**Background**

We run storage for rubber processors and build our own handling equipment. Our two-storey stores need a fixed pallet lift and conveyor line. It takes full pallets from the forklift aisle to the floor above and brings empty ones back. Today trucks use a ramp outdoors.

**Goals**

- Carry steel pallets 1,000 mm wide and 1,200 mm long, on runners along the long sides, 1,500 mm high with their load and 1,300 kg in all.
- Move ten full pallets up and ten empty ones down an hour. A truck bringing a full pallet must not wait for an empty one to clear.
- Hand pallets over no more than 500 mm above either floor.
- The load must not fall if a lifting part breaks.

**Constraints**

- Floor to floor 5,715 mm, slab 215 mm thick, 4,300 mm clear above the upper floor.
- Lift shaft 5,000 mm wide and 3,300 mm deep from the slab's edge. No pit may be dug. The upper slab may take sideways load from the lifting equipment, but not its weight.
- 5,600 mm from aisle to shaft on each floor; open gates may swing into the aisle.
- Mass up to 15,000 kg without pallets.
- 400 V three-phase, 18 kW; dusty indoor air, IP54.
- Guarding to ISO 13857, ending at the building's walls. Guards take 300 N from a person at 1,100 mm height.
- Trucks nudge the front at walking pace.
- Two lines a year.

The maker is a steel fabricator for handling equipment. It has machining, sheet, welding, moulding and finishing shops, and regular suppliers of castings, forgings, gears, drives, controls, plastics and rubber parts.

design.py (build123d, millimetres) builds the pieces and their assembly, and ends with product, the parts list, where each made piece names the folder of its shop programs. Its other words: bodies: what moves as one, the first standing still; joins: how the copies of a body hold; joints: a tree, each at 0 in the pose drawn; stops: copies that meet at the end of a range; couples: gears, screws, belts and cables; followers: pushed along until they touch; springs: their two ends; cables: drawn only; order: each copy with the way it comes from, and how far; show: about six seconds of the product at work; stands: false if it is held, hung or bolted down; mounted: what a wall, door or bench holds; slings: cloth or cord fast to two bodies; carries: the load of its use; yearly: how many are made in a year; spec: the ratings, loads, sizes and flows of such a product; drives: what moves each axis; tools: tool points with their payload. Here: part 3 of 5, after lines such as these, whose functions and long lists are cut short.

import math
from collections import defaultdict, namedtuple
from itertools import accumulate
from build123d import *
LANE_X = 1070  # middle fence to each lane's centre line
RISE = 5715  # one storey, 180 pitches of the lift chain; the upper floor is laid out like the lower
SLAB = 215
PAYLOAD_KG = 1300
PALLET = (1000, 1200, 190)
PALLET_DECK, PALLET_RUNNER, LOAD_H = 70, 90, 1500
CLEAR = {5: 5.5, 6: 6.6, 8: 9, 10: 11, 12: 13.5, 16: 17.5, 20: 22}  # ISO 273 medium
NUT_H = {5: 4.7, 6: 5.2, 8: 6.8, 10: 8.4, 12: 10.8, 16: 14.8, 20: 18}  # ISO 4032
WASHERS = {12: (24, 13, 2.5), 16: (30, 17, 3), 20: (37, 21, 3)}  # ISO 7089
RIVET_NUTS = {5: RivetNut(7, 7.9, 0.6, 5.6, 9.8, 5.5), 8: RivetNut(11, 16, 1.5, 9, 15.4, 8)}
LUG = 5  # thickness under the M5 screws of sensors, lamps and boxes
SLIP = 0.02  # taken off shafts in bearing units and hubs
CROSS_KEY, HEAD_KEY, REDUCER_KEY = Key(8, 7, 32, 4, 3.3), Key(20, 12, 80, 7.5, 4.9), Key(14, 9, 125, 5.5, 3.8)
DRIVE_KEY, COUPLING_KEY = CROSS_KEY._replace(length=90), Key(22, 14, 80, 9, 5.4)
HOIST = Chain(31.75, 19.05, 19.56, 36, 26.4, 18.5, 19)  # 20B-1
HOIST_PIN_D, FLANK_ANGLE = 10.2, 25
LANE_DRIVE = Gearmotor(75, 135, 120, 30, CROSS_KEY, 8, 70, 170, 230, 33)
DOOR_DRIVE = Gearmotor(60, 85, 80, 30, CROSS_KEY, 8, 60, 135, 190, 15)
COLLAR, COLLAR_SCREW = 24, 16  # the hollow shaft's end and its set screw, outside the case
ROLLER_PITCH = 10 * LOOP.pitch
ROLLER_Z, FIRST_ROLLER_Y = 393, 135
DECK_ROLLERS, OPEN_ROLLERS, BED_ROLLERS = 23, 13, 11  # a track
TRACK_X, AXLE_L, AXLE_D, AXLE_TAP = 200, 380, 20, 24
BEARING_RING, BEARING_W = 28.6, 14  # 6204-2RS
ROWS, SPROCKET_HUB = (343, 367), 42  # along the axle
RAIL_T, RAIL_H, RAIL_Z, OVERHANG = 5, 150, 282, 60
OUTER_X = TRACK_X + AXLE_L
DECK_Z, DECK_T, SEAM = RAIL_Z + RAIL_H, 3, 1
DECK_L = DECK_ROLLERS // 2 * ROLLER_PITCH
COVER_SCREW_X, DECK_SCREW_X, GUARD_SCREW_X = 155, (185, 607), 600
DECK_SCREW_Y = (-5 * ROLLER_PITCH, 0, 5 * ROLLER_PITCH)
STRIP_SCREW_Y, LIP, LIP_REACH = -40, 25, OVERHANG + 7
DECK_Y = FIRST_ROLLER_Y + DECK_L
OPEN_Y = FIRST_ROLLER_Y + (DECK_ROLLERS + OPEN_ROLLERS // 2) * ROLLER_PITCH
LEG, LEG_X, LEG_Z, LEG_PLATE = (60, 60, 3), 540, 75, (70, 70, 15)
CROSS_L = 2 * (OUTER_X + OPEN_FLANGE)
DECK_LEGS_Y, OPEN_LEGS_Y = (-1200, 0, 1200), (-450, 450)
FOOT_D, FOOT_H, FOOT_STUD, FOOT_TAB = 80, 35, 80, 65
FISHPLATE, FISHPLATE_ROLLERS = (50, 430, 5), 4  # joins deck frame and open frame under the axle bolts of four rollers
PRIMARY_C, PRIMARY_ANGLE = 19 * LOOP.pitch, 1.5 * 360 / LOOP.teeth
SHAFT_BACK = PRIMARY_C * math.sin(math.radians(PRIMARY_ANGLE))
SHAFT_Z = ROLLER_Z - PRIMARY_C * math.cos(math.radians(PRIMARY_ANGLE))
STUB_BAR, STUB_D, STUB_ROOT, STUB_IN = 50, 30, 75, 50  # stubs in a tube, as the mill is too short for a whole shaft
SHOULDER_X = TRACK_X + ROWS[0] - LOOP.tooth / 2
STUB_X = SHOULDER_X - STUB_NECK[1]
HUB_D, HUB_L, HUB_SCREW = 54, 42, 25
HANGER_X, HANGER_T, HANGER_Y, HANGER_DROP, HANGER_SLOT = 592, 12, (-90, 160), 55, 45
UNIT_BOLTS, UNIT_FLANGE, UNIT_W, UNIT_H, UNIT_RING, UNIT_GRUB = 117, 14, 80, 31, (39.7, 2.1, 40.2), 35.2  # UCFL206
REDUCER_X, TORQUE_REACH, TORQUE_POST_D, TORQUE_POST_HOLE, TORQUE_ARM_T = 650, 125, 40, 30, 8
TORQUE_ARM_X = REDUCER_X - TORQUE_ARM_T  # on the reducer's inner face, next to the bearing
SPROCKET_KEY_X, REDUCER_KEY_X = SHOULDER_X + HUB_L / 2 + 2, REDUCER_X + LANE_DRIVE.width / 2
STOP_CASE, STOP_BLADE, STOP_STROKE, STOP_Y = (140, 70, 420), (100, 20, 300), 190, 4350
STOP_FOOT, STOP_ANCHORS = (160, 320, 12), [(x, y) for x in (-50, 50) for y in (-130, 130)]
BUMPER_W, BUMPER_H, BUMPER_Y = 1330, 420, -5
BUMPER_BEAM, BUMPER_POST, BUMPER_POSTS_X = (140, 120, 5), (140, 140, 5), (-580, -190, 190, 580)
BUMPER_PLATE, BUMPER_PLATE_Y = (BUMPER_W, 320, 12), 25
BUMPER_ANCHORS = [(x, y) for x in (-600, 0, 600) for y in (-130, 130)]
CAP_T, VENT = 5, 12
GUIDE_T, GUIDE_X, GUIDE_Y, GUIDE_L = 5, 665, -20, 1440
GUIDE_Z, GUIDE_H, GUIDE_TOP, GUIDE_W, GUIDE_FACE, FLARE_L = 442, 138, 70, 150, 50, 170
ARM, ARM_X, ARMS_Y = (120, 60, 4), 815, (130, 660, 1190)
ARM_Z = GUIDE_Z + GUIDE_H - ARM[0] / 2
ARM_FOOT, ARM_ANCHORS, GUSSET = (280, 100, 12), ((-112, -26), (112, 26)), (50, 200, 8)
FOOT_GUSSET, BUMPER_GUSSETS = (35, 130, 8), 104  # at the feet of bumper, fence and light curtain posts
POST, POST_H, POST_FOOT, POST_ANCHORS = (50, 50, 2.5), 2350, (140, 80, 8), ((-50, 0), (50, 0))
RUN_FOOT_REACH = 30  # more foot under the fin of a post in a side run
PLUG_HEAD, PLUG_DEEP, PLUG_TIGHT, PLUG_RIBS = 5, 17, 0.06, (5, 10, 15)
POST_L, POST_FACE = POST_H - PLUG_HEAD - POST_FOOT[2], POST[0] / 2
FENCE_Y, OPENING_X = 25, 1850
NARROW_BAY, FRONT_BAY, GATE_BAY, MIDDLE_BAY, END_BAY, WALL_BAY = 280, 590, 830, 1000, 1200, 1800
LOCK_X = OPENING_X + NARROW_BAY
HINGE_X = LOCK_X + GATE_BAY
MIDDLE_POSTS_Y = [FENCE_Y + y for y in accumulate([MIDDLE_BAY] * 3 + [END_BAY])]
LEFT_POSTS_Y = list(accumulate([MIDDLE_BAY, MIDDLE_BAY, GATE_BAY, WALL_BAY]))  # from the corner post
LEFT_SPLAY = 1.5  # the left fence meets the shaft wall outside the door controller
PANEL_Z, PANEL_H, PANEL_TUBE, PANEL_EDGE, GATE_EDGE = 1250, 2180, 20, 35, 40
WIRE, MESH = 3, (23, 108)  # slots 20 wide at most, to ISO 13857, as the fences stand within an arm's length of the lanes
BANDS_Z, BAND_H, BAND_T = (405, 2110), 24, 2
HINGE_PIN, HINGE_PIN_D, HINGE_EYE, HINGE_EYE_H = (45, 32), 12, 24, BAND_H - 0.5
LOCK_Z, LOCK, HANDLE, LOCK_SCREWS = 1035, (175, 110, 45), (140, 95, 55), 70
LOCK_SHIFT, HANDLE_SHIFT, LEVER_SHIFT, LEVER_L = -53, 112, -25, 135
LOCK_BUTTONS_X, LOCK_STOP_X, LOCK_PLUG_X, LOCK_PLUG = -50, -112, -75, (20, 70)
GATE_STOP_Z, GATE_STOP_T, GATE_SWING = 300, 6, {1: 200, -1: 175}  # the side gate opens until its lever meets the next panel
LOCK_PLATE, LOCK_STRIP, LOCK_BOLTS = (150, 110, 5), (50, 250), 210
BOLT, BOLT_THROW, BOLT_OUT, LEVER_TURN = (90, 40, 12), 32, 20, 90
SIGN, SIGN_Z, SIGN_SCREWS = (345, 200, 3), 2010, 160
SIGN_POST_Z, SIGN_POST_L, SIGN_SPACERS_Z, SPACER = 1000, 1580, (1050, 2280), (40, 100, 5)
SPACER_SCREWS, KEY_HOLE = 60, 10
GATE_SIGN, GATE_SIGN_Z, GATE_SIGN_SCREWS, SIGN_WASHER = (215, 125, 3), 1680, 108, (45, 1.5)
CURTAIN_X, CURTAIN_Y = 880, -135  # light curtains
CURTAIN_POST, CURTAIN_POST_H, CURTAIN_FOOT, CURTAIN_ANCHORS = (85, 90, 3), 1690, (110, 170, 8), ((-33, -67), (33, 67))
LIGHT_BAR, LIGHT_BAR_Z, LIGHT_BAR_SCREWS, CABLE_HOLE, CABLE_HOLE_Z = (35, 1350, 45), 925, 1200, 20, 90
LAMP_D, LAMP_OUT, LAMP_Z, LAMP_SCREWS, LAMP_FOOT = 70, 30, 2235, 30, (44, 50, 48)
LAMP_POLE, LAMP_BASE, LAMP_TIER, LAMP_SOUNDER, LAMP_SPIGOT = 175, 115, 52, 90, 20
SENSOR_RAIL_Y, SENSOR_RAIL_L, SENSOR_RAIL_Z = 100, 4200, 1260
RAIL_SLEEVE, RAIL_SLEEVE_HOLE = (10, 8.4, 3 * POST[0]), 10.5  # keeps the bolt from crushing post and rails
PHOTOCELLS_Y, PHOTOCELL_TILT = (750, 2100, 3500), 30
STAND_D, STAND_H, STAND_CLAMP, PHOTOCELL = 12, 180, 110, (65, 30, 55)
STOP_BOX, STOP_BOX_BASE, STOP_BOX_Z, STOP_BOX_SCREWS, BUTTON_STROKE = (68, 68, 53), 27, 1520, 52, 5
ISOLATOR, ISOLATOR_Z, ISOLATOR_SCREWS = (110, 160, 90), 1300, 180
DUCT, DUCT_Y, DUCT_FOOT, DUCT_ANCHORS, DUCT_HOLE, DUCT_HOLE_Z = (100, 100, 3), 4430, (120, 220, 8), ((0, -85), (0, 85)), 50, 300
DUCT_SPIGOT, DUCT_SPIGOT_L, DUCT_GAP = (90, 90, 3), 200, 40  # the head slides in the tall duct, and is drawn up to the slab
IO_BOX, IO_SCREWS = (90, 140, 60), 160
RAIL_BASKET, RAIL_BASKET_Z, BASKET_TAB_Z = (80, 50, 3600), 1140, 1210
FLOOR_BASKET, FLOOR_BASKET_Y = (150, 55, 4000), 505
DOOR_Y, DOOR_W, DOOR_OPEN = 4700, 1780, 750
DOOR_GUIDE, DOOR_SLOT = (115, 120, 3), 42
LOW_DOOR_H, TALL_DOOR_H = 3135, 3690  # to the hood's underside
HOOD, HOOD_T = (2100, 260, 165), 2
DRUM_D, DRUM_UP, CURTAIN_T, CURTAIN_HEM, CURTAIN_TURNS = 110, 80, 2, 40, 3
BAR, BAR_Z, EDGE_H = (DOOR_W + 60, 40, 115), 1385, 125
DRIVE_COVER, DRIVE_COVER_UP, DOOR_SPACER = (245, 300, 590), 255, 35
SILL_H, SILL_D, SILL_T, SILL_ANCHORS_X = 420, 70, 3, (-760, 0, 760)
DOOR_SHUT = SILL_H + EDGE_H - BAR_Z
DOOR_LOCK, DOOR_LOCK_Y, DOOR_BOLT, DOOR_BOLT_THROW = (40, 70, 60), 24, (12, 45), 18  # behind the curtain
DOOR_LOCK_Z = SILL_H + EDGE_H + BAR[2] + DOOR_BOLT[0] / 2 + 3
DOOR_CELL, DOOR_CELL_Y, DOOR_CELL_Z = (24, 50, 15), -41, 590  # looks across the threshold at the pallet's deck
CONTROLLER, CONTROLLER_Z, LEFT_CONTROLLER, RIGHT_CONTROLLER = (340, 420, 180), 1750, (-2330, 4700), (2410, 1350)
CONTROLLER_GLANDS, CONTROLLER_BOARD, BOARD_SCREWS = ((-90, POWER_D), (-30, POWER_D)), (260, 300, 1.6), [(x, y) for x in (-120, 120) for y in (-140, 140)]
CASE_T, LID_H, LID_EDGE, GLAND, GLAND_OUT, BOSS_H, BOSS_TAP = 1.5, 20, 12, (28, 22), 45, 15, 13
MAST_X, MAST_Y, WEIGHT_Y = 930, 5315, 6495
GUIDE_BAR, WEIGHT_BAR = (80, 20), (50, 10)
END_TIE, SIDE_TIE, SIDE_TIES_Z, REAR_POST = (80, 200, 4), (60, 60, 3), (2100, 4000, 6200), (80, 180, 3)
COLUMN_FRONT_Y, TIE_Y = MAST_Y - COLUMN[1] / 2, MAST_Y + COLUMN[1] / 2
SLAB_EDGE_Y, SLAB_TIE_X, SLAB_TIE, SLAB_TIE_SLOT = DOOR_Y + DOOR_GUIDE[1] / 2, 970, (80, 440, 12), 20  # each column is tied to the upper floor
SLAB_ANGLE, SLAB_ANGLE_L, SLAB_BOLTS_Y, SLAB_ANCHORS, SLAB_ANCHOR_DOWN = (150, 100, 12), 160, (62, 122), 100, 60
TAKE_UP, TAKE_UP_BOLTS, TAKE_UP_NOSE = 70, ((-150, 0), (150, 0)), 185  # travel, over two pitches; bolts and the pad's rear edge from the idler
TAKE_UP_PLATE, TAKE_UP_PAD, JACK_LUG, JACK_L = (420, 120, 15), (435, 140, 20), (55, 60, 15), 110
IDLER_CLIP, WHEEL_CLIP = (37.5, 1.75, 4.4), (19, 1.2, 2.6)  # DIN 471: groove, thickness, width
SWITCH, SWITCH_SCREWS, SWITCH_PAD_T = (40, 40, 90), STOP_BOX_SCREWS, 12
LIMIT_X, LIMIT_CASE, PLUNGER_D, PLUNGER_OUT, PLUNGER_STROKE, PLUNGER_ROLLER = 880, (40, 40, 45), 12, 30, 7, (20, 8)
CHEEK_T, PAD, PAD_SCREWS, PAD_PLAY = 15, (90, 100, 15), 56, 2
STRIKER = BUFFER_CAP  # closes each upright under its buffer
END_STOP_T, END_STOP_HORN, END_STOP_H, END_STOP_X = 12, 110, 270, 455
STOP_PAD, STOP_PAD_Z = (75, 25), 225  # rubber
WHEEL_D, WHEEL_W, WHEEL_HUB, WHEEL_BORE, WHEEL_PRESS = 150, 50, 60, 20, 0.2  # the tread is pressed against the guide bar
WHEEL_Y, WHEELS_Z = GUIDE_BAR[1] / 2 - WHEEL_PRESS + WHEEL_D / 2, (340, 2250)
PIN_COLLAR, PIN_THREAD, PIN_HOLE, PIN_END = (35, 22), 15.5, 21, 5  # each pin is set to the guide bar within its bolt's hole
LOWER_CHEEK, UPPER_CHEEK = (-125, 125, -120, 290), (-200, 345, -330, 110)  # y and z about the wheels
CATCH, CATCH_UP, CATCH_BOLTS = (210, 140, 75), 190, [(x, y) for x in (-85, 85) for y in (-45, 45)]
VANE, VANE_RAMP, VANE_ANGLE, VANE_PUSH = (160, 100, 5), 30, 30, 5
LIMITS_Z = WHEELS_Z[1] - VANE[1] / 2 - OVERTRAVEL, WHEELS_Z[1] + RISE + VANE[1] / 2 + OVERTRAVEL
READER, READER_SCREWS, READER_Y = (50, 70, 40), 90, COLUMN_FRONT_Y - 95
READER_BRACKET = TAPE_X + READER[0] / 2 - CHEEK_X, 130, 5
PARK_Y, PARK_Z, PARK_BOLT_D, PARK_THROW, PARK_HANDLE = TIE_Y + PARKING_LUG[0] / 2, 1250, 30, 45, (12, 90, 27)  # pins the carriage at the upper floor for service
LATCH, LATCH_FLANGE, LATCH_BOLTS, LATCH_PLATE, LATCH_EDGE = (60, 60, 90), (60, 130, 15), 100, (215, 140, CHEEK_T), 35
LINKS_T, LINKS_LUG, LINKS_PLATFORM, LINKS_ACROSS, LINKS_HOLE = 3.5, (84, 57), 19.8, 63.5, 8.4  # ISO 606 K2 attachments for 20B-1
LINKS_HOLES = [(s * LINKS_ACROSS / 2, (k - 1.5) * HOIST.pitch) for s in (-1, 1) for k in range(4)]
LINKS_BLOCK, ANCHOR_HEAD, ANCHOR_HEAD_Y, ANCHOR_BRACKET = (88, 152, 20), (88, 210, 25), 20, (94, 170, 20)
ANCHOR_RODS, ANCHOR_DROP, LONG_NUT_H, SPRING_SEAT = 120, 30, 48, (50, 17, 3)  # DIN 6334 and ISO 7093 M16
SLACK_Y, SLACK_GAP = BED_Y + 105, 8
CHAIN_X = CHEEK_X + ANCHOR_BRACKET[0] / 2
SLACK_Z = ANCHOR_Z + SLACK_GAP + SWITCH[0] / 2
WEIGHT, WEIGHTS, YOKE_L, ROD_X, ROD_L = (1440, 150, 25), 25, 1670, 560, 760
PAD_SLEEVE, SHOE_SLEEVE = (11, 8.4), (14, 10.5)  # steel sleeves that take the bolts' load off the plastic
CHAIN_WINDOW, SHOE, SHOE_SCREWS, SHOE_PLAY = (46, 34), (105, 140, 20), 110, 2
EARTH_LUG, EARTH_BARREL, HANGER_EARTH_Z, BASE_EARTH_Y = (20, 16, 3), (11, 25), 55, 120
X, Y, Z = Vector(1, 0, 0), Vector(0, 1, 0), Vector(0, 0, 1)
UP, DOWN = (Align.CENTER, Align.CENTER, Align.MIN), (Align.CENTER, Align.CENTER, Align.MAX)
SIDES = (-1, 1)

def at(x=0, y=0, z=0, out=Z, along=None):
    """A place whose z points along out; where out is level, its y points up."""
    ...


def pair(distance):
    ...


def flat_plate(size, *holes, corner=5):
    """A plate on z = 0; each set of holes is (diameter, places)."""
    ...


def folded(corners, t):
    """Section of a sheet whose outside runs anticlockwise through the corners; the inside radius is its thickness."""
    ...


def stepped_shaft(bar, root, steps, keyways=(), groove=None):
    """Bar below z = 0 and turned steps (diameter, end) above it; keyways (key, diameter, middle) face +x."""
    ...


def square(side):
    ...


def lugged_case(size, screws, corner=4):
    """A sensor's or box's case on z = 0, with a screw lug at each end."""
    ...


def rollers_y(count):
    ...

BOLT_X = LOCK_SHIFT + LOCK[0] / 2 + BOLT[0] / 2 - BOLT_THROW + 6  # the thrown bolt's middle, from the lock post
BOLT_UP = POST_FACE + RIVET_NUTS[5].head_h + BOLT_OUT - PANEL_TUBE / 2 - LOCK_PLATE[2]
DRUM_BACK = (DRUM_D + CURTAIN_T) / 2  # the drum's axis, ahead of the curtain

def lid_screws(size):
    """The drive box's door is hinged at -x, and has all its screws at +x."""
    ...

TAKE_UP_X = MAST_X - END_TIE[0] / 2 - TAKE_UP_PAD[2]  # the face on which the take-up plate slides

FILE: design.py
def make_end_stop():
    """Closes a track at the carriage's far end, in the lane's own x; its horn meets the pallet."""
    with BuildPart() as stop:
        with BuildSketch():
            with Locations((TRACK_X - 3 * RAIL_T, 0)):
                Rectangle(AXLE_L + 6 * RAIL_T, RAIL_H, align=Align.MIN)
            with Locations((END_STOP_X, END_STOP_H / 2 + 10)):
                SlotOverall(END_STOP_H, END_STOP_HORN, rotation=90)
            with Locations((END_STOP_X, STOP_PAD_Z)):
                Circle(6, mode=Mode.SUBTRACT)
        extrude(amount=END_STOP_T / 2, both=True)
    return stop.part


def wheel_plate(outline, *holes):
    """Carries two guide wheels and the side pad, about the point between the wheels."""
    y0, y1, z0, z1 = outline
    with BuildPart() as plate:
        with BuildSketch():
            with Locations((y0, z0)):
                RectangleRounded(y1 - y0, z1 - z0, 15, align=Align.MIN)
            for d, places in ((CLEAR[12], [(s * WHEEL_Y, 0) for s in SIDES]), (8, [(s * PAD_SCREWS / 2, 0) for s in SIDES]), *holes):
                with Locations(*places):
                    Circle(d / 2, mode=Mode.SUBTRACT)
        extrude(amount=CHEEK_T / 2, both=True)
    return plate.part


def make_lower_wheel_plate():
    return wheel_plate(LOWER_CHEEK, (CLEAR[12], [(x, CATCH_UP + y) for x, y in CATCH_BOLTS]))


def make_upper_wheel_plate():
    return wheel_plate(UPPER_CHEEK, (5, [(SLACK_Y - MAST_Y + y, SLACK_Z - WHEELS_Z[1]) for _, y in pair(SWITCH_SCREWS)]))


def make_switch_vane():
    """Cam for the limit switches, with a ramp at each end; its face lies on y = 0."""
    width, length, t = VANE
    ramp = (X * VANE_RAMP).rotate(Axis.Z, VANE_ANGLE)
    with BuildPart() as vane:
        extrude(folded([(-length / 2 - ramp.X, ramp.Y), (-length / 2, 0), (length / 2, 0), (length / 2 + ramp.X, ramp.Y)], t), width)
    return vane.part


def make_reader_bracket():
    return flat_plate(READER_BRACKET, (5, [((READER_BRACKET[0] - READER[0]) / 2, y) for _, y in pair(READER_SCREWS)]), corner=3)


def make_position_reader():
    with BuildPart() as reader:
        add(lugged_case(READER, READER_SCREWS))
        with Locations((0, 0, READER[2])):
            Hole(15, 1)  # window
    return reader.part


def make_striker_plate():
    return flat_plate(STRIKER)


def make_latch_plate():
    return flat_plate(LATCH_PLATE, (CLEAR[12], [(LATCH_PLATE[0] / 2 - LATCH_EDGE, y) for _, y in pair(LATCH_BOLTS)]))


def make_parking_latch():
    """Guide of the parking bolt, with its detent and contact inside; the slot for the handle stops it both ways."""
    d, _, z = PARK_HANDLE
    with BuildPart() as latch:
        add(flat_plate(LATCH_FLANGE, (12, pair(LATCH_BOLTS))))
        Box(*LATCH, align=UP)
        Hole(PARK_BOLT_D / 2 + 0.05)
        with BuildSketch(Plane(at(0, 0, z + PARK_THROW / 2, Y, Z))):
            SlotCenterToCenter(PARK_THROW, d + 0.1)
        extrude(amount=LATCH[1] / 2, mode=Mode.SUBTRACT)
    return latch.part


def make_parking_bolt():
    d, length, z = PARK_HANDLE
    with BuildPart() as bolt:
        Cylinder(PARK_BOLT_D / 2, LATCH[2], align=UP)
        chamfer(bolt.edges().sort_by(Axis.Z)[-1], 4)
        with Locations(at(0, 0, z, Y)):
            Cylinder(d / 2, length, align=UP)
    return bolt.part


WHEEL_PIN = dict(bar=PIN_COLLAR[0], root=PIN_COLLAR[1], steps=[(WHEEL_BORE - SLIP, WHEEL_HUB + PIN_END)], groove=(WHEEL_CLIP, WHEEL_HUB))


def make_wheel_pin():
    with BuildPart() as pin:
        add(stepped_shaft(**WHEEL_PIN))
        with Locations((0, 0, -PIN_COLLAR[1])):
            Hole(6, PIN_THREAD)
            Hole(5.1, PIN_HOLE)
    return pin.part


def make_guide_wheel():
    with BuildPart() as wheel:
        Cylinder(WHEEL_D / 2, WHEEL_W)
        chamfer(wheel.edges().filter_by(GeomType.CIRCLE), 3)
        with BuildSketch(Plane.XY.offset(5), Plane.XY.offset(-5 - WHEEL_W)):
            Circle(WHEEL_D / 2 - 17)
            Circle(29, mode=Mode.SUBTRACT)
        extrude(amount=WHEEL_W, mode=Mode.SUBTRACT)
        Hole(BEARING_RING / 2 + 0.05)
    return wheel.part


def make_wheel_bearing():
    with BuildPart() as rings:
        Cylinder(BEARING_RING / 2, WHEEL_HUB)
        Hole(WHEEL_BORE / 2)
    return rings.part


def make_side_pad():
    return flat_plate(PAD, (PAD_SLEEVE[0], [(s * PAD_SCREWS / 2, 0) for s in SIDES]))


def make_safety_catch():
    """Block astride the guide bar, with a sprung cam for each direction and the magnet that holds them off inside."""
    with BuildPart() as catch:
        Box(*CATCH, align=UP)
        chamfer(catch.edges().filter_by(Axis.Y).group_by(Axis.Z)[-1], 25)
        with Locations((0, 0, PAD[2] - 2)):
            Box(GUIDE_BAR[1] + 6, CATCH[1], CATCH[2], align=UP, mode=Mode.SUBTRACT)
        with Locations(*CATCH_BOLTS):
            Hole(6, AXLE_TAP)
    return catch.part


def make_attachment_links():
    """One side of two outer links with K2 lugs, whose platform is z = 0. They are riveted into the chain, which runs along y, but drawn beside it as one strip."""
    reach = (LINKS_LUG[0] - HOIST.outer) / 2
    with BuildPart() as links:
        with BuildSketch(Plane.YZ.offset(HOIST.outer / 2)):
            with GridLocations(2 * HOIST.pitch, 0, 2, 1):
                Rectangle(LINKS_LUG[1], LINKS_PLATFORM, align=(Align.CENTER, Align.MIN))
            with Locations((0, LINKS_PLATFORM)):
                SlotCenterToCenter(3 * HOIST.pitch, HOIST.plate)
                with GridLocations(HOIST.pitch, 0, 4, 1):
                    Circle(HOIST_PIN_D / 2, mode=Mode.SUBTRACT)
        extrude(amount=LINKS_T)
        with Locations(*[((HOIST.outer + reach) / 2, y) for _, y in pair(2 * HOIST.pitch)]):
            Box(reach, LINKS_LUG[1], LINKS_T, align=UP)
        with Locations(*LINKS_HOLES):
            Hole(LINKS_HOLE / 2)
    return links.part


def make_anchor_block():
    return flat_plate(LINKS_BLOCK, (8, LINKS_HOLES), corner=3)


def anchor_plate(size, y, d):
    """About the chain's line, with its top on z = 0: a window for the chain, and a hole for each rod."""
    with BuildPart() as plate:
        with BuildSketch():
            with Locations((0, y)):
                RectangleRounded(*size[:2], 5)
            RectangleRounded(*CHAIN_WINDOW, 5, mode=Mode.SUBTRACT)
            with Locations(*pair(ANCHOR_RODS)):
                Circle(d / 2, mode=Mode.SUBTRACT)
        extrude(amount=-size[2])
    return plate.part


def make_anchor_head():
    return anchor_plate(ANCHOR_HEAD, ANCHOR_HEAD_Y, 16)


def make_anchor_bracket():
    return anchor_plate(ANCHOR_BRACKET, 0, CLEAR[16])


def make_weight_plate():
    return flat_plate(WEIGHT, (WEIGHT[2], [(s * ROD_X, 0) for s in SIDES]))


def make_yoke():
    with BuildPart() as yoke:
        add(flat_plate((YOKE_L, *WEIGHT[1:]), (CLEAR[20], [(s * ROD_X, 0) for s in SIDES]), (10, [(s * CHAIN_X, y) for s in SIDES for _, y in pair(SHOE_SCREWS)])))
        with BuildSketch():
            with GridLocations(YOKE_L, 0, 2, 1):
                RectangleRounded(YOKE_L - 2 * CHAIN_X + CHAIN_WINDOW[0], CHAIN_WINDOW[1], 5)
        extrude(amount=WEIGHT[2], mode=Mode.SUBTRACT)
    return yoke.part


def make_weight_shoe():
    """About the chain's line; its slot runs on the counterweight's guide bar."""
    edge = MAST_X - REAR_POST[0] / 2 - WEIGHT_BAR[0] - CHAIN_X - PAD_PLAY
    with BuildPart() as shoe:
        with BuildSketch():
            with Locations((-18, 0)):
                RectangleRounded(SHOE[0], SHOE[1], 5, align=(Align.MIN, Align.CENTER))
            RectangleRounded(*CHAIN_WINDOW, 5, mode=Mode.SUBTRACT)
            with Locations((edge, 0)):
                Rectangle(SHOE[0], WEIGHT_BAR[1] + SHOE_PLAY, align=(Align.MIN, Align.CENTER), mode=Mode.SUBTRACT)
            with Locations(*pair(SHOE_SCREWS)):
                Circle(SHOE_SLEEVE[0] / 2, mode=Mode.SUBTRACT)
        extrude(amount=SHOE[2])
    return shoe.part


def make_tie_rod():
    with BuildPart() as rod:
        Cylinder(10, ROD_L, align=DOWN)
    return rod.part


def make_pallet():
    w, d, h = PALLET
    with BuildPart() as pallet:
        Box(w, d, h, align=UP)
        Box(w - 2 * PALLET_RUNNER, d, h - PALLET_DECK, align=UP, mode=Mode.SUBTRACT)
        with Locations(*[(0, y, 15) for _, y in pair(d / 2 - PALLET_RUNNER / 2)]):
            Box(w, d / 2 - 1.5 * PALLET_RUNNER, h - PALLET_DECK - 15, align=UP, mode=Mode.SUBTRACT)
    return pallet.part


def make_rubber_load():
    with BuildPart() as load:
        Box(PALLET[0] - 20, PALLET[1] - 20, LOAD_H - PALLET[2], align=UP)
        fillet(load.edges(), 40)
    return load.part


# ======== Layout: where each copy lies, what it moves with, how it is joined and when it goes in

PLACES, BODIES = defaultdict(list), defaultdict(list, frame=[])
JOINS, JOINTS, STOPS, COUPLES, FOLLOWERS, SPRINGS, DRIVES, SLINGS, MOUNTED, TOOLS, CARRIES, CABLES, BONDS = ([] for _ in range(13))
GROUPS = {}


class Stage(dict):
    """A run of steps within the order of assembly."""


class Site:
    """A frame of reference on one body. Copies put there join its steps of assembly, one step to a piece and direction."""

    def __init__(self, place, body, steps):
        self.place, self.body, self.steps = place, body, steps

    def at(self, place):
        return Site(self.place * place, self.body, self.steps)

    def side(self, s):
        """Itself for s = 1, and turned about z for s = -1."""
        return self.at(Rot(0, 0, 90 - 90 * s))

    def point(self, x=0, y=0, z=0):
        return [round(v, 3) for v in (self.place * Pos(x, y, z)).position]

    def way(self, direction):
        return tuple(round(v, 5) + 0 for v in (self.place * Pos(direction)).position - self.place.position)

    def enter(self, name, step, way, travel):
        self.steps.setdefault(step, defaultdict(list))[way and self.way(way), travel].append(name)

    def put(self, piece, place=Location(), way=Z, travel=100, step=None, **joins):
        """One copy; it comes from the direction way, or is wound in place if that is None."""
        PLACES[piece].append(self.place * place)
        copy = f"{piece}-{len(PLACES[piece])}"
        BODIES[self.body].append(copy)
        self.enter(copy, step or piece, way, travel)
        for kind, others in joins.items():
            JOINS.extend([copy, other, kind] for other in ([others] if isinstance(others, str) else others))
        return copy

    def screw(self, piece, places, travel=60, step=None):
        """Fasteners, each along the z of its place."""
        return [self.at(place).put(piece, travel=travel, step=step) for place in places]

    def anchor(self, piece, holes, plate):
        MOUNTED.extend(self.screw(piece, on(holes, plate[2])))

    def aside(self, name, way=Z, travel=300):
        """A group that is built on the bench and then comes in as one."""
        group = f"{name} {sum(g.rpartition(' ')[0] == name for g in GROUPS) + 1}"
        self.enter("@" + group, name, way, travel)
        return Site(self.place, self.body, GROUPS.setdefault(group, {}))

    def stage(self):
        """The same place, with steps of its own that are finished before the next begin."""
        steps = self.steps[len(self.steps)] = Stage()
        return Site(self.place, self.body, steps)

    def joint(self, name, kind, axis, **words):
        JOINTS.append({"name": name, "type": kind, "on": self.body, "moves": name, "at": self.point(), "axis": self.way(axis), **words})
        return Site(self.place, name, self.steps)

    def route(self, start, *legs):
        """A cable's corners: each leg (axis, value) runs along that axis up to that value."""
        corners = [Vector(start)]
        for axis, value in legs:
            corners.append(corners[-1] + axis * (value - corners[-1].dot(axis)))
        return [(self.body, Vector(self.point(*corner))) for corner in corners]

    def find(self, other, x=0, y=0, z=0):
        """A point of the other site, in this one's coordinates."""
        return (self.place.inverse() * other.place * Pos(x, y, z)).position

    def within(self, other):
        """The same place and body, in the other site's steps."""
        return Site(self.place, self.body, other.steps)


def on(holes, z):
    return [Pos(x, y, z) for x, y in holes]


def under(holes, z):
    return [at(x, y, z, -Z) for x, y in holes]


def listed(steps):
    order = []
    for ways in steps.values():
        if isinstance(ways, Stage):
            order += listed(ways)
            continue
        for (way, travel), names in ways.items():
            order += [{"group": name[1:], "steps": listed(GROUPS[name[1:]])} for name in names if name[0] == "@"]
            order.append({"put": names, "from": way, "travel": travel} if way else {"put": names, "in_place": "wound"})
    return order


def rivet_nuts(site, wall, holes, d=5):
    """Sets them in the thin wall whose face is z = 0, and gives the site on their heads."""
    for place in on(holes, 0):
        site.put(f"Rivet nut M{d}", place, travel=40, step=("rivet nuts", wall.rpartition("-")[0]), crimp=wall)
    return site.at(Pos(0, 0, RIVET_NUTS[d].head_h))


def device(site, piece, screws, wall=None):
    """A sensor, lamp or box on the face z = 0, with its two M5 screws; in a tube's wall they go into rivet nuts."""
    site = rivet_nuts(site, wall, pair(screws)) if wall else site
    copy = site.put(piece)
    site.screw("Long device screw" if wall else "Device screw", on(pair(screws), LUG), step=piece + " screws")
    return copy


def stop_button(site, name, piece, step):
    site.at(Pos(0, 0, BUTTON_STROKE)).joint(name + " stop button", "slide", -Z, range=[0, BUTTON_STROKE]).put(piece, step=step)


def stop_station(site, name, wall=None):
    device(site, "Stop box", STOP_BOX_SCREWS, wall)
    box = site.at(Pos(0, 0, RIVET_NUTS[5].head_h)) if wall else site
    box.put("Stop lid", Pos(0, 0, STOP_BOX_BASE), step="Stop box")
    stop_button(box.at(Pos(0, 0, STOP_BOX[2])), name, "Stop button", "Stop box")


def washered(site, d, length, places, travel=60, step=None):
    """Bolts with a washer under each head."""
    site.screw(f"Washer M{d}", places, travel, (step, "washers"))
    site.screw(f"Bolt M{d}x{length}", [place * Pos(0, 0, WASHERS[d][2]) for place in places], travel, (step, "bolts"))


def nutted(site, d, places, step):
    """Nuts, each on a washer."""
    site.screw(f"Washer M{d}", places, step=(step, "nut washers"))
    site.screw(f"Nut M{d}", [place * Pos(0, 0, WASHERS[d][2]) for place in places], step=(step, "nuts"))


def earth_point(site):
    """An earth wire's lug under a bolt of its own, on bare steel; gives the site of the wire's end."""
    site.put("Earth lug")
    site.screw("Bolt M8x20", on([(0, 0)], EARTH_LUG[2]), 100, "earth bolts")
    return site.at(Pos(-EARTH_LUG[0], 0, EARTH_BARREL[1]))


def box_door(site, piece, size, way=Z, washer=0):
    site.put(piece, Pos(0, 0, size[2]), way)
    if washer:
        site.screw("Sealing washer", on(lid_screws(size), size[2] + LID_H))
    site.screw("Device screw", on(lid_screws(size), size[2] + LID_H + washer), step=piece + " screws")


def gearmotor(site, shaft, kind, drive, name, encoder=False, **step):
    """A brake gearmotor whose hollow shaft turns with the body shaft; gives its stator and rotor."""
    step = {"step": kind + " gearmotor", "way": Z, "travel": 300, **step}
    rotor = site.at(Pos(0, 0, drive.width / 2)).joint(name + " rotor", "hinge", X).at(Pos(0, 0, -drive.width / 2))
    parts = {part: site.put(f"{kind} {part}", **step) for part in ("reducer", "stator", "brake") + ("encoder",) * encoder}
    output = shaft.within(site).put(kind + " reducer output", **{**step, "way": shaft.find(site, *step["way"])})
    core = rotor.put(kind + " rotor", **step)
    COUPLES.append({"follows": rotor.body, "drive": shaft.body, "ratio": drive.ratio, "between": [core, output], "unit": True})
    return [parts["stator"], core]


def collar_screw(shaft, drive):
    shaft.screw("Hub screw", [at(-drive.bore / 2 - 12, 0, drive.width + COLLAR_SCREW, -X)], drive.half + 40, drive)


def rails(site, kind, supports):
    """Four track rails, MAG welded onto their cross members over gauges 0.5 longer than the axles; the axle bolts draw the webs in."""
    return {s: [site.side(s).put(kind + " inner rail", Pos(TRACK_X, 0, RAIL_Z) * Rot(0, 0, 180), weld=supports),
                site.side(s).put(kind + " outer rail", Pos(OUTER_X, 0, RAIL_Z), weld=supports)] for s in SIDES}


def hangers(site, count, tracks):
    y = rollers_y(count)[-1] - SHAFT_BACK
    plates = [site.put("Hanger", at(s * (HANGER_X + HANGER_T / 2) - HANGER_T / 2, y, SHAFT_Z, X), -Z, weld=tracks[s][1]) for s in SIDES]
    site.put("Torque post", at(HANGER_X + HANGER_T, y + TORQUE_REACH, SHAFT_Z, X), X, weld=plates[1])
    site.put("Hanger tie", at(-HANGER_X, y + TORQUE_REACH, SHAFT_Z, X), -Z, weld=plates)

def lane_frame(site, kind, legs_y):
    frame, members = site.aside(kind.lower() + " frame", travel=500), []
    for y in legs_y:
        members.append(frame.put("Cross member", at(-CROSS_L / 2, y, RAIL_Z - LEG[1] / 2, X)))
    tracks = rails(frame, kind, members)
    if kind == "Open":
        hangers(frame, OPEN_ROLLERS, tracks)
    for y, member in zip(legs_y, members):
        for s in SIDES:
            corner = frame.at(Pos(s * LEG_X, y))
            leg = corner.put("Leg", Pos(0, 0, LEG_Z), -Z, weld=member)
            corner.put("Leg plate", Pos(0, 0, LEG_Z - LEG_PLATE[2]), -Z, weld=leg)
            foot = corner.aside("foot", -Z, 100)
            MOUNTED.append(foot.put("Levelling foot"))
            foot.put("Nut M16", Pos(0, 0, LEG_Z - LEG_PLATE[2] - NUT_H[16]))
            MOUNTED.extend(corner.within(site).screw("Anchor M12", on([(0, FOOT_TAB)], SILL_T), step=kind + " anchors"))


def roller_bed(site, name, places_y, kind, drive, rated, spliced=()):
    """Two tracks of rollers, chained one to the next and fed from a cross shaft under the last pair.

    Fences, locked gates and light curtains guard its nips.
    """
    axis = site.at(Pos(0, places_y[-1] - SHAFT_BACK, SHAFT_Z))
    earth = earth_point(axis.at(at(HANGER_X + HANGER_T, TORQUE_REACH, HANGER_EARTH_Z, X)))
    shaft = axis.joint(name, "hinge", -X)
    bench = shaft.aside("cross shaft", -Z, 110)
    tube = bench.put("Cross tube", at(STUB_ROOT - STUB_IN - STUB_X, 0, 0, X))
    rollers = []
    for s in SIDES:
        out = X * s
        bench.put("Drive stub" if s > 0 else "Idle stub", at(s * STUB_X, 0, 0, out, Z), out, step="stubs", weld=tube)
        bench.put("Cross key", Pos(s * SPROCKET_KEY_X, 0, STUB_D / 2 - CROSS_KEY.depth))
        driver = name, bench.put("Drive sprocket", at(s * SHOULDER_X, 0, 0, out, Z), out, 260)
        bench.screw("Hub screw", under([(s * (SHOULDER_X + HUB_SCREW), 0)], -STUB_D / 2 - 12))
        unit = at(s * (HANGER_X + HANGER_T), 0, 0, out)
        axis.put("Flange bearing", unit, out, 200)
        shaft.put("Flange bearing ring", unit, out, 200, "Flange bearing")
        bolts = [(a * UNIT_BOLTS / 2, 0) for a in SIDES]
        washered(axis.at(unit), 12, 45, on(bolts, UNIT_FLANGE), step="bearings")
        nutted(axis.at(unit), 12, under(bolts, -HANGER_T), "bearings")
        shaft.at(unit).screw("Ring screw", [at(0, -STUB_D / 2 - 6, UNIT_GRUB, -Y)])
        for k, y in enumerate(reversed(places_y)):
            seat = site.at(at(s * TRACK_X, y, ROLLER_Z, out, Y))
            spinning = seat.joint(f"{name} {'LR'[s > 0]}{len(places_y) - k}", "hinge", Z * -s)
            piece = "Roller" if k else "Drive roller"
            roller = spinning.put(piece, way=Y * s, step="Roller")
            seat.put(piece + " axle", way=Y * s, step="Roller")
            bolt, grip = ("Bolt M12x30", RAIL_T + FISHPLATE[2]) if y in spliced else ("Bolt M12x25", RAIL_T)
            seat.screw(bolt, [at(0, 0, -grip, -Z), Pos(0, 0, AXLE_L + grip)], 38, step="axle bolts")
            loop = seat.put("Chain loop" if k else "Primary chain", Pos(0, 0, ROWS[k % 2]) * Rot(0, 0, 0 if k else -s * (90 + PRIMARY_ANGLE)), None)
            COUPLES.append({"follows": spinning.body, "drive": driver[0], "between": [roller, driver[1]], "belt": loop})
            driver = spinning.body, roller
            rollers.append(roller)
    shaft.put("Drive key", Pos(REDUCER_KEY_X, 0, STUB_D / 2 - DRIVE_KEY.depth))
    motor = axis.at(at(REDUCER_X, 0, 0, X, -Y if kind == "Lane" else Z)).aside("roller drive")
    by = gearmotor(motor, shaft.at(at(REDUCER_X, 0, 0, X, Z)), kind, drive, name)
    arm = axis.at(at(TORQUE_ARM_X, 0, 0, X))
    arm.within(motor).put("Torque arm", way=-Z)
    arm.within(motor).screw("Bolt M8x20", under(square(drive.square), 0))
    arm.screw("Bolt M12x25", on([(TORQUE_REACH, 0)], TORQUE_ARM_T), 200, "torque arm bolts")
    collar_screw(shaft.at(at(REDUCER_X, 0, 0, X, Z)), drive)
    DRIVES.append({"joint": name, "by": by, "rated": rated, "peak": 1.5 * rated, "speed": 258, "brake": True})
    BONDS.append((axis, earth, motor, drive))
    return motor, rollers


def under_pallet(rollers):
    """The rollers of both tracks that bear a pallet at a bed's front end."""
    count, half = int(PALLET[1] / ROLLER_PITCH), len(rollers) // 2
    return rollers[half - count:half] + rollers[-count:]


def cover(site, piece, screws):
    """Under a side guide, where no key reaches, it lies on studs and lifts off them."""
    site.put(piece, Pos(0, 0, DECK_Z), step="covers")
    for x, y in screws:
        hidden = abs(x) > GUIDE_X - GUIDE_W and site.point(x, y)[1] < GUIDE_Y + GUIDE_L
        site.screw("Deck stud" if hidden else "Deck screw", on([(x, y)], DECK_Z + DECK_T), 15)


def conveyor(lane, name):
    lane_frame(lane.at(Pos(0, DECK_Y)), "Deck", DECK_LEGS_Y)
    lane_frame(lane.at(Pos(0, OPEN_Y)), "Open", OPEN_LEGS_Y)
    places_y = [FIRST_ROLLER_Y + k * ROLLER_PITCH for k in range(DECK_ROLLERS + OPEN_ROLLERS)]
    spliced = places_y[DECK_ROLLERS - FISHPLATE_ROLLERS // 2:][:FISHPLATE_ROLLERS]
    for s in SIDES:
        for x, out in ((TRACK_X - RAIL_T, X * -s), (OUTER_X + RAIL_T, X * s)):
            lane.put("Fishplate", at(s * x, sum(spliced) / len(spliced), ROLLER_Z, out, Z), out)
    motor, rollers = roller_bed(lane, name, places_y, "Lane", LANE_DRIVE, 200, spliced)
    CARRIES.append({"on": under_pallet(rollers), "newtons": PAYLOAD_KG * 9.81})
    front, centre = lane.at(Pos(0, FIRST_ROLLER_Y)), [(s * COVER_SCREW_X, y) for s in SIDES for y in DECK_SCREW_Y]
    cover(front, "Front centre cover", [(x, DECK_L / 2 + y) for x, y in centre])
    cover(front.at(Pos(0, 1.5 * DECK_L)), "Rear centre cover", centre)
    for s in SIDES:
        cover(front, "Entry strip" if s > 0 else "Left entry strip", [(s * x, STRIP_SCREW_Y) for x in DECK_SCREW_X])
        cover(lane.at(Pos(0, OPEN_Y)).side(s), "Lane chain guard", [(GUARD_SCREW_X, y) for y in DECK_SCREW_Y])
        for half in SIDES:
            cover(lane.at(Pos(0, DECK_Y + half * DECK_L / 2)).side(s), "Slotted deck", [(x, y) for x in DECK_SCREW_X for y in DECK_SCREW_Y])
    return motor


def pallet_stop(lane, name, raised):
    """Rises between the tracks ahead of an upper door while the carriage is away.

    Pallets wait 200 short of it. The lane backs off 10 before the blade sinks, so that it never moves under load.
    """
    case = lane.at(Pos(0, STOP_Y))
    blade = case.joint(name, "slide", Z, range=[-raised, STOP_STROKE - raised])
    by = [case.put("Pallet stop"), blade.put("Stop blade", Pos(0, 0, STOP_CASE[2] + raised), step="Pallet stop")]
    MOUNTED.append(by[0])
    case.anchor("Anchor M10", STOP_ANCHORS, STOP_FOOT)
    DRIVES.append({"joint": name, "by": by, "rated": 150, "peak": 300, "speed": 200, "brake": True})


def bumper(lane):
    """It is anchored before the conveyor comes in, while the drill has room."""
    shop = lane.aside("bumper", -Y)
    plate = shop.put("Bumper plate", Pos(0, BUMPER_PLATE_Y))
    posts = [shop.put("Bumper post", Pos(x, BUMPER_Y, BUMPER_PLATE[2]), weld=plate) for x in BUMPER_POSTS_X]
    z = BUMPER_H - BUMPER_BEAM[1] / 2
    beam = shop.put("Bumper beam", at(CAP_T - BUMPER_W / 2, BUMPER_Y, z, X), weld=posts)
    for s in SIDES:
        shop.put("Bumper cap", at(s * (BUMPER_W / 2 - CAP_T), BUMPER_Y, z, X * s), X * s, weld=beam)
        for x, post in zip(BUMPER_POSTS_X, posts):
            shop.put("Foot gusset", at(x + s * BUMPER_GUSSETS / 2, BUMPER_Y - BUMPER_POST[1] / 2, BUMPER_PLATE[2], -X), -Y, weld=[plate, post])
    lane.at(Pos(0, BUMPER_PLATE_Y)).anchor("Anchor M16", BUMPER_ANCHORS, BUMPER_PLATE)
    MOUNTED.append(plate)


def side_guides(lane):
    for s in SIDES:
        side, arms = lane.aside("side guide"), []
        for y in ARMS_Y:
            leg = side.at(Pos(s * ARM_X, y)).side(s)
            foot = leg.put("Guide foot")
            post = leg.put("Guide post", Pos(0, 0, ARM_FOOT[2]), weld=foot)
            leg.put("Gusset", at(-ARM[0] / 2, 0, ARM_FOOT[2], Y), weld=[foot, post])
            arms.append(leg.put("Guide arm", at(GUIDE_X - ARM_X, 0, ARM_Z, X, Z), weld=post))
            leg.put("Gusset", at(-ARM[0] / 2, 0, ARM_Z - ARM[0] / 2, -Y, -X), -X, step="knees", weld=[post, arms[-1]])
            MOUNTED.extend([foot] + leg.within(lane).screw("Anchor M16", on(ARM_ANCHORS, ARM_FOOT[2]), 300, "guide anchors"))
        middle = side.at(Pos(s * GUIDE_X, GUIDE_Y + GUIDE_L / 2, GUIDE_Z)).side(s)
        guide = middle.put("Side guide", weld=arms)
        for end, nose in zip(SIDES, ("Left guide nose", "Guide nose")):
            middle.side(end).put(nose, Pos(0, -GUIDE_L / 2), -Y, weld=guide)


def light_curtain(lane):
    for s, bar in zip(SIDES, ("Light curtain sender", "Light curtain receiver")):
        spot = lane.at(Pos(s * CURTAIN_X, CURTAIN_Y)).side(s)
        shop = spot.aside("light curtain post")
        foot = shop.put("Curtain foot")
        post = shop.put("Curtain post", Pos(0, 0, CURTAIN_FOOT[2]), weld=foot)
        shop.put("Curtain cap", Pos(0, 0, CURTAIN_FOOT[2] + CURTAIN_POST_H), weld=post)
        for a in SIDES:
            shop.side(a).put("Foot gusset", at(0, CURTAIN_POST[1] / 2, CURTAIN_FOOT[2], X), Y, weld=[foot, post])
        web = shop.at(at(CURTAIN_POST[0] / 2 - CURTAIN_POST[2], 0, LIGHT_BAR_Z, -X))
        web.put(bar)
        web.screw("Device screw", under(pair(LIGHT_BAR_SCREWS), -CURTAIN_POST[2]))
        shop.put("Post grommet", at(CURTAIN_POST[0] / 2, 0, CABLE_HOLE_Z, X), X)
        MOUNTED.append(foot)
        for hole in CURTAIN_ANCHORS:
            spot.stage().anchor("Anchor M10", [hole], CURTAIN_FOOT)


def door(lane, name, s, shut):
    """The left door is the low one, with its drive under a cover beside the hood; the tall one's lies behind its hood."""
    kind, height = ("Tall", TALL_DOOR_H) if s > 0 else ("Low", LOW_DOOR_H)
    opening = lane.at(Pos(0, DOOR_Y))
    MOUNTED.append(opening.put("Sill"))
    opening.anchor("Anchor M12", [(x, 0) for x in SILL_ANCHORS_X], (0, 0, SILL_T))
    whole = {"step": "door", "travel": 300}
    MOUNTED.extend(opening.side(a).put(kind + " door guide", Pos((DOOR_W + DOOR_GUIDE[0]) / 2, 0), **whole) for a in SIDES)
    opening.put("Door hood", Pos(0, 0, height), **whole)
    drop, thrown = DOOR_SHUT * shut, DOOR_BOLT_THROW * shut
    leaf = opening.at(Pos(0, 0, BAR_Z + drop)).joint(name, "slide", Z, range=[DOOR_SHUT - drop, height - BAR_Z - BAR[2] - drop])
    if shut:
        JOINTS[-1]["after"] = {name + " bolt": -thrown}
    opening.put("Door photocell", at(-s * DOOR_W / 2, DOOR_CELL_Y, DOOR_CELL_Z, X * s), **whole)
    lock = opening.at(Pos(-s * (DOOR_W - DOOR_LOCK[0]) / 2, DOOR_LOCK_Y, DOOR_LOCK_Z))
    bolt = lock.joint(name + " bolt", "slide", -Y, range=[-thrown, DOOR_BOLT_THROW - thrown])
    by = [lock.put("Door lock", at(out=Y), **whole), bolt.put("Door bolt", at(0, -thrown, 0, Y), **whole)]
    DRIVES.append({"joint": bolt.body, "by": by, "rated": 10, "peak": 20, "speed": 100})
    bar = leaf.put("Bottom bar", **whole)
    leaf.put("Sensing edge", **whole)
    axis = opening.at(Pos(0, -DRUM_BACK, height + DRUM_UP))
    roll = axis.put("Curtain roll", at(out=X), **whole)
    curtain = leaf.put("Shut door curtain" if shut else kind + " door curtain", Pos(0, 0, BAR[2] - CURTAIN_HEM), clamp=bar, glue=roll, **whole)
    SLINGS.append([curtain, "frame", name])
    shaft = axis.joint(name + " drum", "hinge", X)
    drum = shaft.put(kind + " door drum", at(out=X), **whole)
    COUPLES.append({"follows": shaft.body, "drive": name, "between": [drum, curtain], "friction": True})
    if s > 0:
        seat, way = at(HOOD[0] / 2 - 4 * HOOD_T, 0, 0, -X, Y), -Y
    else:
        seat, way = at(-HOOD[0] / 2 - HOOD_T - DOOR_SPACER, 0, 0, -X, -Z), -X
        axis.put("Drive cover", Pos(-HOOD[0] / 2, 0), **whole)
    by = gearmotor(axis.at(seat), shaft.at(seat), "Door", DOOR_DRIVE, name, True, way=way, **whole)
    DRIVES.append({"joint": name, "by": by, "rated": 700, "peak": 1050, "speed": 800, "brake": True})  # at 75 Hz
    return axis.at(seat)


def door_controller(floor, x, y):
    box = floor.at(at(x, y, CONTROLLER_Z, -Y))
    MOUNTED.append(box.put("Controller box"))
    box.put("Controller board", Pos(0, 0, BOSS_H))
    box.screw("Device screw", on(BOARD_SCREWS, BOSS_H + CONTROLLER_BOARD[2]), step="board screws")
    box_door(box, "Controller door", CONTROLLER)
    return box


def fence_post(floor, piece, x, y, fin=0):
    """A post of a side run has a fin on its foot, toward +y or -y."""
    spot = floor.at(Pos(x, y))
    shop = spot.aside("fence post")
    foot = shop.side(fin).put("Run foot", Pos(0, RUN_FOOT_REACH / 2)) if fin else shop.put("Post foot")
    post = shop.put(piece, Pos(0, 0, POST_FOOT[2]), weld=foot)
    if fin:
        shop.side(fin).put("Post fin", at(0, POST_FACE, POST_FOOT[2], X), Y, weld=[foot, post])
    MOUNTED.append(foot)
    spot.anchor("Anchor M10", POST_ANCHORS, POST_FOOT)
    return Vector(x, y), post


def fence_run(floor, posts):
    """Panels from post to post; the clamps on one post lie one above another."""
    for (a, first), (b, second) in zip(posts, posts[1:]):
        level = -1 if a.X == b.X else 0
        clamps = [floor.put("Panel clamp", at(p.X, p.Y, z + k * (BAND_H + 1), along=q - p), travel=POST_H, clamp=post)
                  for z in BANDS_Z for k, (p, q, post) in enumerate(((a, b, first), (b, a, second)), level)]
        floor.put(f"Panel {round((b - a).length)}", at((a.X + b.X) / 2, (a.Y + b.Y) / 2, PANEL_Z, along=b - a), travel=PANEL_H, step="panels", clamp=clamps)


def gate(site, name, hinge_post, lock_post, hand):
    """About the lock post, with the hinge toward hand * x; it opens outward, to -y. Gives the site of the lock's plug."""
    lock = rivet_nuts(site.at(at(0, -POST_FACE, LOCK_Z, -Y, X * hand)), lock_post, pair(LOCK_SCREWS))
    stop = site.put("Gate stop", at(0, 0, GATE_STOP_Z, Z * hand, X * hand), travel=POST_H, step="Panel clamp", clamp=lock_post)
    pin = Pos(hand * (GATE_BAY - HINGE_PIN[0]), -HINGE_PIN[1])
    leaf = site.at(pin).joint(name, "hinge", Z * hand, range=[0, GATE_SWING[hand]], after={name + " lever": LEVER_TURN}, holds_by="hand").at(pin.inverse())
    eyes = []
    for z in BANDS_Z:
        site.put("Hinge pin" if hand > 0 else "Left hinge pin", at(hand * GATE_BAY, 0, z, Z, X * -hand), travel=POST_H, step="Panel clamp", clamp=hinge_post)
        eyes.append(leaf.put("Hinge eye", at(hand * GATE_BAY, 0, z + HINGE_EYE_H * (hand < 0), Z * hand, X * -hand), travel=POST_H, step="Panel clamp"))
    leaf = leaf.aside("gate", travel=PANEL_H)
    mesh = leaf.side(hand).put("Gate", Pos(GATE_BAY / 2, 0, PANEL_Z), clamp=eyes)
    STOPS.append({"joint": name, "at": 0, "between": [mesh, stop]})
    lock = lock.stage()
    plate = leaf.at(at(hand * HANDLE_SHIFT, -PANEL_TUBE / 2, LOCK_Z, -Y, X * hand)).within(lock)
    plate.put("Lock plate")
    bolts = [(GATE_EDGE + PANEL_TUBE / 2 - HANDLE_SHIFT, y) for _, y in pair(LOCK_BOLTS)]
    plate.screw("Bolt M8x35", on(bolts, LOCK_PLATE[2]))
    plate.screw("Nut M8", under(bolts, -PANEL_TUBE), step="lock plate nuts")
    handle = plate.at(Pos(0, 0, LOCK_PLATE[2]))
    case = device(handle, "Lock handle", LOCK_SCREWS)
    lever = handle.at(Pos(LEVER_SHIFT, 0, HANDLE[2])).joint(name + " lever", "hinge", Z * -hand, range=[0, LEVER_TURN]).put("Lock lever", step="Lock handle")
    JOINTS[-1]["holds_by"] = [case, lever]  # the module's own detent
    bolt = handle.at(Pos(BOLT_X - HANDLE_SHIFT, 0, BOLT_UP)).joint(name + " bolt", "slide", X, range=[0, BOLT_THROW]).put("Lock bolt", step="Lock handle")
    COUPLES.append({"follows": name + " bolt", "drive": name + " lever", "ratio": BOLT_THROW / LEVER_TURN, "between": [bolt, lever], "unit": True})
    lock.put("Guard lock" if hand > 0 else "Left guard lock", step="Lock handle")
    stop_button(lock.at(Pos(LOCK_STOP_X, 0, LOCK[2])), name, "Lock stop button", "Lock handle")
    lock.screw("Long device screw", on(pair(LOCK_SCREWS), LUG), step="Lock handle screws")
    if hand > 0:
        sign, behind = leaf.at(at(GATE_BAY / 2 + MESH[0], -2 * WIRE, GATE_SIGN_Z, -Y)), -2 * WIRE
        sign.put("Gate sign")
        sign.screw("Long device screw", on(pair(GATE_SIGN_SCREWS), GATE_SIGN[2]))
        sign.screw("Sign sleeve", under(pair(GATE_SIGN_SCREWS), 0))
        sign.screw("Sign washer", under(pair(GATE_SIGN_SCREWS), behind))
        sign.screw("Nut M5", under(pair(GATE_SIGN_SCREWS), behind - SIGN_WASHER[1]))
    return lock.at(Pos(LOCK_PLUG_X, -hand * (LOCK[1] / 2 + LOCK_PLUG[1]), BOLT_OUT))


def photocell(site, nut):
    """A photocell on its rod, looking along +x."""
    if nut:
        site.put("Stand sleeve", Pos(0, 0, -POST[1]))
    stand = site.put("Photocell stand")
    if nut:
        site.screw("Nut M8", under([(0, 0)], -POST[1]), 14, "stand nuts")
    site.put("Photocell", Pos(0, 0, STAND_CLAMP), clamp=stand)


LEFT_CORNER = Pos(-OPENING_X, FENCE_Y) * Rot(0, 0, LEFT_SPLAY) * Pos(-FRONT_BAY, 0)
LAMP_POSTS = {-1: LEFT_CORNER, 1: Pos(LOCK_X, FENCE_Y)}


def guarding(floor, name, duct):
    """One floor's fences, which end at the building's walls, with a gate and a light curtain for each lane; gives the sites of the locks' plugs."""
    spot = floor.at(Pos(0, DUCT_Y))
    shop = spot.aside("cable duct", -Y)
    MOUNTED.append(shop.put("Duct foot"))
    tube, anchors = shop.put(duct, Pos(0, 0, DUCT_FOOT[2]), weld=MOUNTED[-1]), on(DUCT_ANCHORS, DUCT_FOOT[2])
    if duct == "Tall duct":
        top = RISE - SLAB - DUCT_FOOT[2]
        head = shop.aside("duct head", travel=DUCT_SPIGOT_L)
        MOUNTED.append(head.put("Duct foot", Pos(0, 0, top), weld=head.put("Duct spigot", Pos(0, 0, top - DUCT_SPIGOT_L))))
        shop.put("Duct grommet", at(0, DUCT[1] / 2, DUCT_HOLE_Z, Y), Y)
        anchors += under(DUCT_ANCHORS, top)
    MOUNTED.extend(spot.screw("Anchor M10", anchors, step="duct anchors"))

    front = {-NARROW_BAY: "Fence post", 0: "Middle post", NARROW_BAY: "Fence post", OPENING_X: "Fence post", LOCK_X: "Lock post", HINGE_X: "Fence post"}
    posts = {x: fence_post(floor, piece, x, FENCE_Y, x == HINGE_X) for x, piece in front.items()}
    runs = {0: zip(MIDDLE_POSTS_Y, ("Rail post", "Rail post", "Stop post", "Rail post")), HINGE_X: [(FENCE_Y + END_BAY, "Fence post")]}
    runs = {x: [fence_post(floor, piece, x, y, -1) for y, piece in run] for x, run in runs.items()}
    left = floor.at(LEFT_CORNER)
    corner = [fence_post(left, "Lamp post", 0, 0, 1), fence_post(left, "Fence post", FRONT_BAY, 0)]
    pieces = "Isolator post" if name == "lower" else "Fence post", "Side lock post", "Fence post", "Fence post"
    flank = [fence_post(left, piece, 0, y, -1) for y, piece in zip(LEFT_POSTS_Y, pieces)]
    for x, run in runs.items():
        fence_run(floor, [posts[x]] + run)
    for run in ((-NARROW_BAY, 0, NARROW_BAY), (OPENING_X, LOCK_X)):
        fence_run(floor, [posts[x] for x in run])
    for run in (corner, corner[:1] + flank[:2], flank[2:]):
        fence_run(left, run)
    for site, standing in ((floor, sum(runs.values(), list(posts.values()))), (left, corner + flank)):
        for spot, post in standing:
            site.put("Post plug", Pos(spot.X, spot.Y, POST_H - PLUG_HEAD), press=post)
    plugs = {1: gate(floor.at(Pos(LOCK_X, FENCE_Y)), name + " gate", posts[HINGE_X][1], posts[LOCK_X][1], 1),
             -1: gate(left.at(at(0, LEFT_POSTS_Y[1], along=-Y)), name + " side gate", flank[2][1], flank[1][1], -1)}
    for s in SIDES:
        light_curtain(floor.at(Pos(s * LANE_X, 0)).stage())

    fixings, stand_off = [(0, z + dz) for z in SIGN_SPACERS_Z for _, dz in pair(SPACER_SCREWS)], RIVET_NUTS[5].head_h
    face = rivet_nuts(floor.at(at(0, FENCE_Y - POST_FACE, 0, -Y)), posts[0][1], fixings)
    shop = face.aside("sign post")
    spacers = [shop.put("Sign spacer", Pos(0, z)) for z in SIGN_SPACERS_Z]
    carrier = shop.put("Sign post", at(0, SIGN_POST_Z, SPACER[2] + POST_FACE, Y, X), weld=spacers)
    face.screw("Long device screw", on(fixings, SPACER[2] + POST[2]), 100, "sign post screws")
    sign = rivet_nuts(face.at(Pos(0, SIGN_Z, SPACER[2] + POST[1])), carrier, pair(SIGN_SCREWS))
    sign.put("Load sign")
    sign.screw("Long device screw", on(pair(SIGN_SCREWS), SIGN[2]), step="sign screws")

    for s, (_, post) in zip(SIDES, (corner[0], posts[LOCK_X])):
        bracket = floor.at(LAMP_POSTS[s] * at(0, -POST_FACE, LAMP_Z, -Y))
        device(bracket, "Lamp pole", LAMP_SCREWS, post)
        tiers = ("Green lamp", "Red lamp", "Amber lamp", "Sounder")
        for piece, z in [("Lamp base", 0)] + [(tier, LAMP_BASE + k * LAMP_TIER) for k, tier in enumerate(tiers)]:
            bracket.put(piece, at(0, LAMP_POLE + z, LAMP_OUT + stand_off, Y), Y)
    if name == "lower":
        device(left.at(at(-POST_FACE, LEFT_POSTS_Y[0], ISOLATOR_Z, -X)), "Isolator", ISOLATOR_SCREWS, flank[0][1])

    for s in SIDES:
        out = X * s
        rail = floor.aside("sensor rail", out, LANE_X / 2)
        rail.put("Sensor rail", at(s * POST[0], SENSOR_RAIL_Y, SENSOR_RAIL_Z, Y))
        for y in PHOTOCELLS_Y:
            photocell(rail.at(Pos(s * POST[0], y, SENSOR_RAIL_Z + POST_FACE)).side(s), True)
        for spot, post in runs[0][:3]:
            rivet_nuts(floor.at(at(s * POST_FACE, spot.Y, BASKET_TAB_Z, out)), post, [(0, 0)])
        floor.at(Pos(0, MIDDLE_POSTS_Y[1])).side(s).put("Rail basket", at(POST_FACE + stand_off + RAIL_BASKET[0] / 2, 0, RAIL_BASKET_Z, -Y), X, LANE_X / 2)
        floor.screw("Long device screw", [at(s * (POST_FACE + stand_off + LUG), y, BASKET_TAB_Z, out) for y in MIDDLE_POSTS_Y[:3]], step="basket screws")
        stop_station(floor.at(at(s * POST_FACE, MIDDLE_POSTS_Y[2], STOP_BOX_Z, out)), f"{name} {HANDS[s]}", runs[0][2][1])
        device(floor.at(at(s * DUCT[0] / 2, DUCT_Y, RAIL_BASKET_Z, out)), "Remote IO box", IO_SCREWS, tube)
    floor.screw("Rail sleeve", [at(-3 * POST_FACE, y, SENSOR_RAIL_Z, X) for y in MIDDLE_POSTS_Y], LANE_X / 2 + RAIL_SLEEVE[2])
    floor.screw("Bolt M8x160", [at(3 * POST_FACE, y, SENSOR_RAIL_Z, X) for y in MIDDLE_POSTS_Y], LANE_X / 2)
    floor.screw("Nut M8", [at(-3 * POST_FACE, y, SENSOR_RAIL_Z, -X) for y in MIDDLE_POSTS_Y], step="rail nuts")
    MOUNTED.append(floor.put("Floor basket", at(-FLOOR_BASKET[2] / 2, FLOOR_BASKET_Y, 0, X), travel=60))
    return plugs


def chain_lug(site, plate):
    """A block is butt welded onto the plate whose top is z = 0, behind the chain, whose attachment links are bolted to it."""
    face = site.at(at(0, LINKS_PLATFORM, LINKS_BLOCK[1] / 2, -Y))
    face.put("Anchor block", Pos(0, 0, -LINKS_BLOCK[2]), Y, weld=plate)
    links = [face.side(s).put("Attachment links") for s in SIDES]
    face.screw("Bolt M8x20", on(LINKS_HOLES, LINKS_T), 30)
    return links[0]


BRACKET_TOP = -ANCHOR_HEAD[2] - ANCHOR_DROP


def chain_anchor(site, name, bracket):
    """The carriage's bracket hangs on two rods, whose long nuts level it and share the load between the chains.

    The chain's pull holds these nuts up against the bracket. Under 870 N the springs draw the head down, out of its sensor's range.
    """
    anchor, rods = site.joint(name, "slide", -Z, range=[0, ANCHOR_DROP], holds_by="load"), pair(ANCHOR_RODS)
    bench = anchor.aside("chain anchor", travel=150)
    head = bench.put("Anchor head")
    links = chain_lug(bench, head)
    bench.screw("Bolt M16x180", on(rods, 0), 200)
    top = BRACKET_TOP - ANCHOR_BRACKET[2]
    seat = top - LONG_NUT_H
    nuts = anchor.screw("Long nut M16", under(rods, top), 120)
    for spring, rod in zip(anchor.screw("Anchor spring", under(rods, top), 120), rods):
        SPRINGS.append({"copy": spring, "from": [site.body, site.point(*rod, top)], "to": [name, site.point(*rod, seat)]})
    anchor.screw("Spring seat", under(rods, seat), 120)
    anchor.screw("Lock nut M16", under(rods, seat - SPRING_SEAT[2]), 120)
    STOPS.extend({"joint": name, "at": end, "between": [copy, bracket]} for end, copy in ((0, nuts[0]), (ANCHOR_DROP, head)))
    return links


def take_up(wheel, s, tie):
    """A jack screw pushes the rear foot idler's plate back to tighten the chain; gives the plate and its bench group."""
    inward, x = X * -s, s * (TAKE_UP_X - TAKE_UP_PLATE[2] / 2)
    pad = wheel.put("Take up pad", at(s * (TAKE_UP_X + TAKE_UP_PAD[2] / 2), 0, 0, X), inward, weld=tie)
    lug = wheel.at(at(x, TAKE_UP_NOSE - TAKE_UP_PAD[0], 0, -Y))
    lug.put("Jack lug", weld=[tie, pad])
    bench = wheel.aside("take-up", inward)
    washered(wheel.at(at(s * (TAKE_UP_X - TAKE_UP_PLATE[2]), 0, 0, inward, Y)), 16, 35, on(TAKE_UP_BOLTS, 0), step="take-up")
    jack = lug.aside("jack screw", travel=JACK_L)
    jack.put("Bolt M12x110", Pos(0, 0, JACK_L + TAKE_UP_NOSE - TAKE_UP_PAD[0] + TAKE_UP_PLATE[0] / 2))
    jack.put("Nut M12", Pos(0, 0, JACK_LUG[2]), -Z)
    return bench.put("Take up plate", at(x, 0, 0, X)), bench


LIMIT_PADS = [at(-LIMIT_X, COLUMN_FRONT_Y, z, -Y) for z in LIMITS_Z]


def limit_switch(pad, name, vane):
    pad.put("Limit switch", way=-X)
    pad.screw("Device screw", on(pair(SWITCH_SCREWS), LUG), 30, name)
    pushed = pad.at(Pos(0, 0, LIMIT_CASE[2])).joint(name, "slide", -Z, range=[0, PLUNGER_STROKE])
    FOLLOWERS.append({"joint": name, "between": [pushed.put("Limit plunger", way=-X, step="Limit switch"), vane], "toward": -1})


def slab_bracket(edge):
    """An angle on the slab's edge, bolted to the column's tie once the mast is plumb."""
    MOUNTED.append(edge.put("Slab bracket", at(out=-X, along=Y), -Z))
    MOUNTED.extend(edge.screw("Anchor M16", [at(x, SLAB_ANGLE[2], -SLAB_ANCHOR_DOWN, Y) for _, x in pair(SLAB_ANCHORS)]))
    bolts = [(0, y) for y in SLAB_BOLTS_Y]
    washered(edge, 16, 55, on(bolts, SLAB_TIE[2]), step="slab")
    edge.screw("Lock nut M16", under(bolts, -SLAB_ANGLE[2]), step="slab nuts")
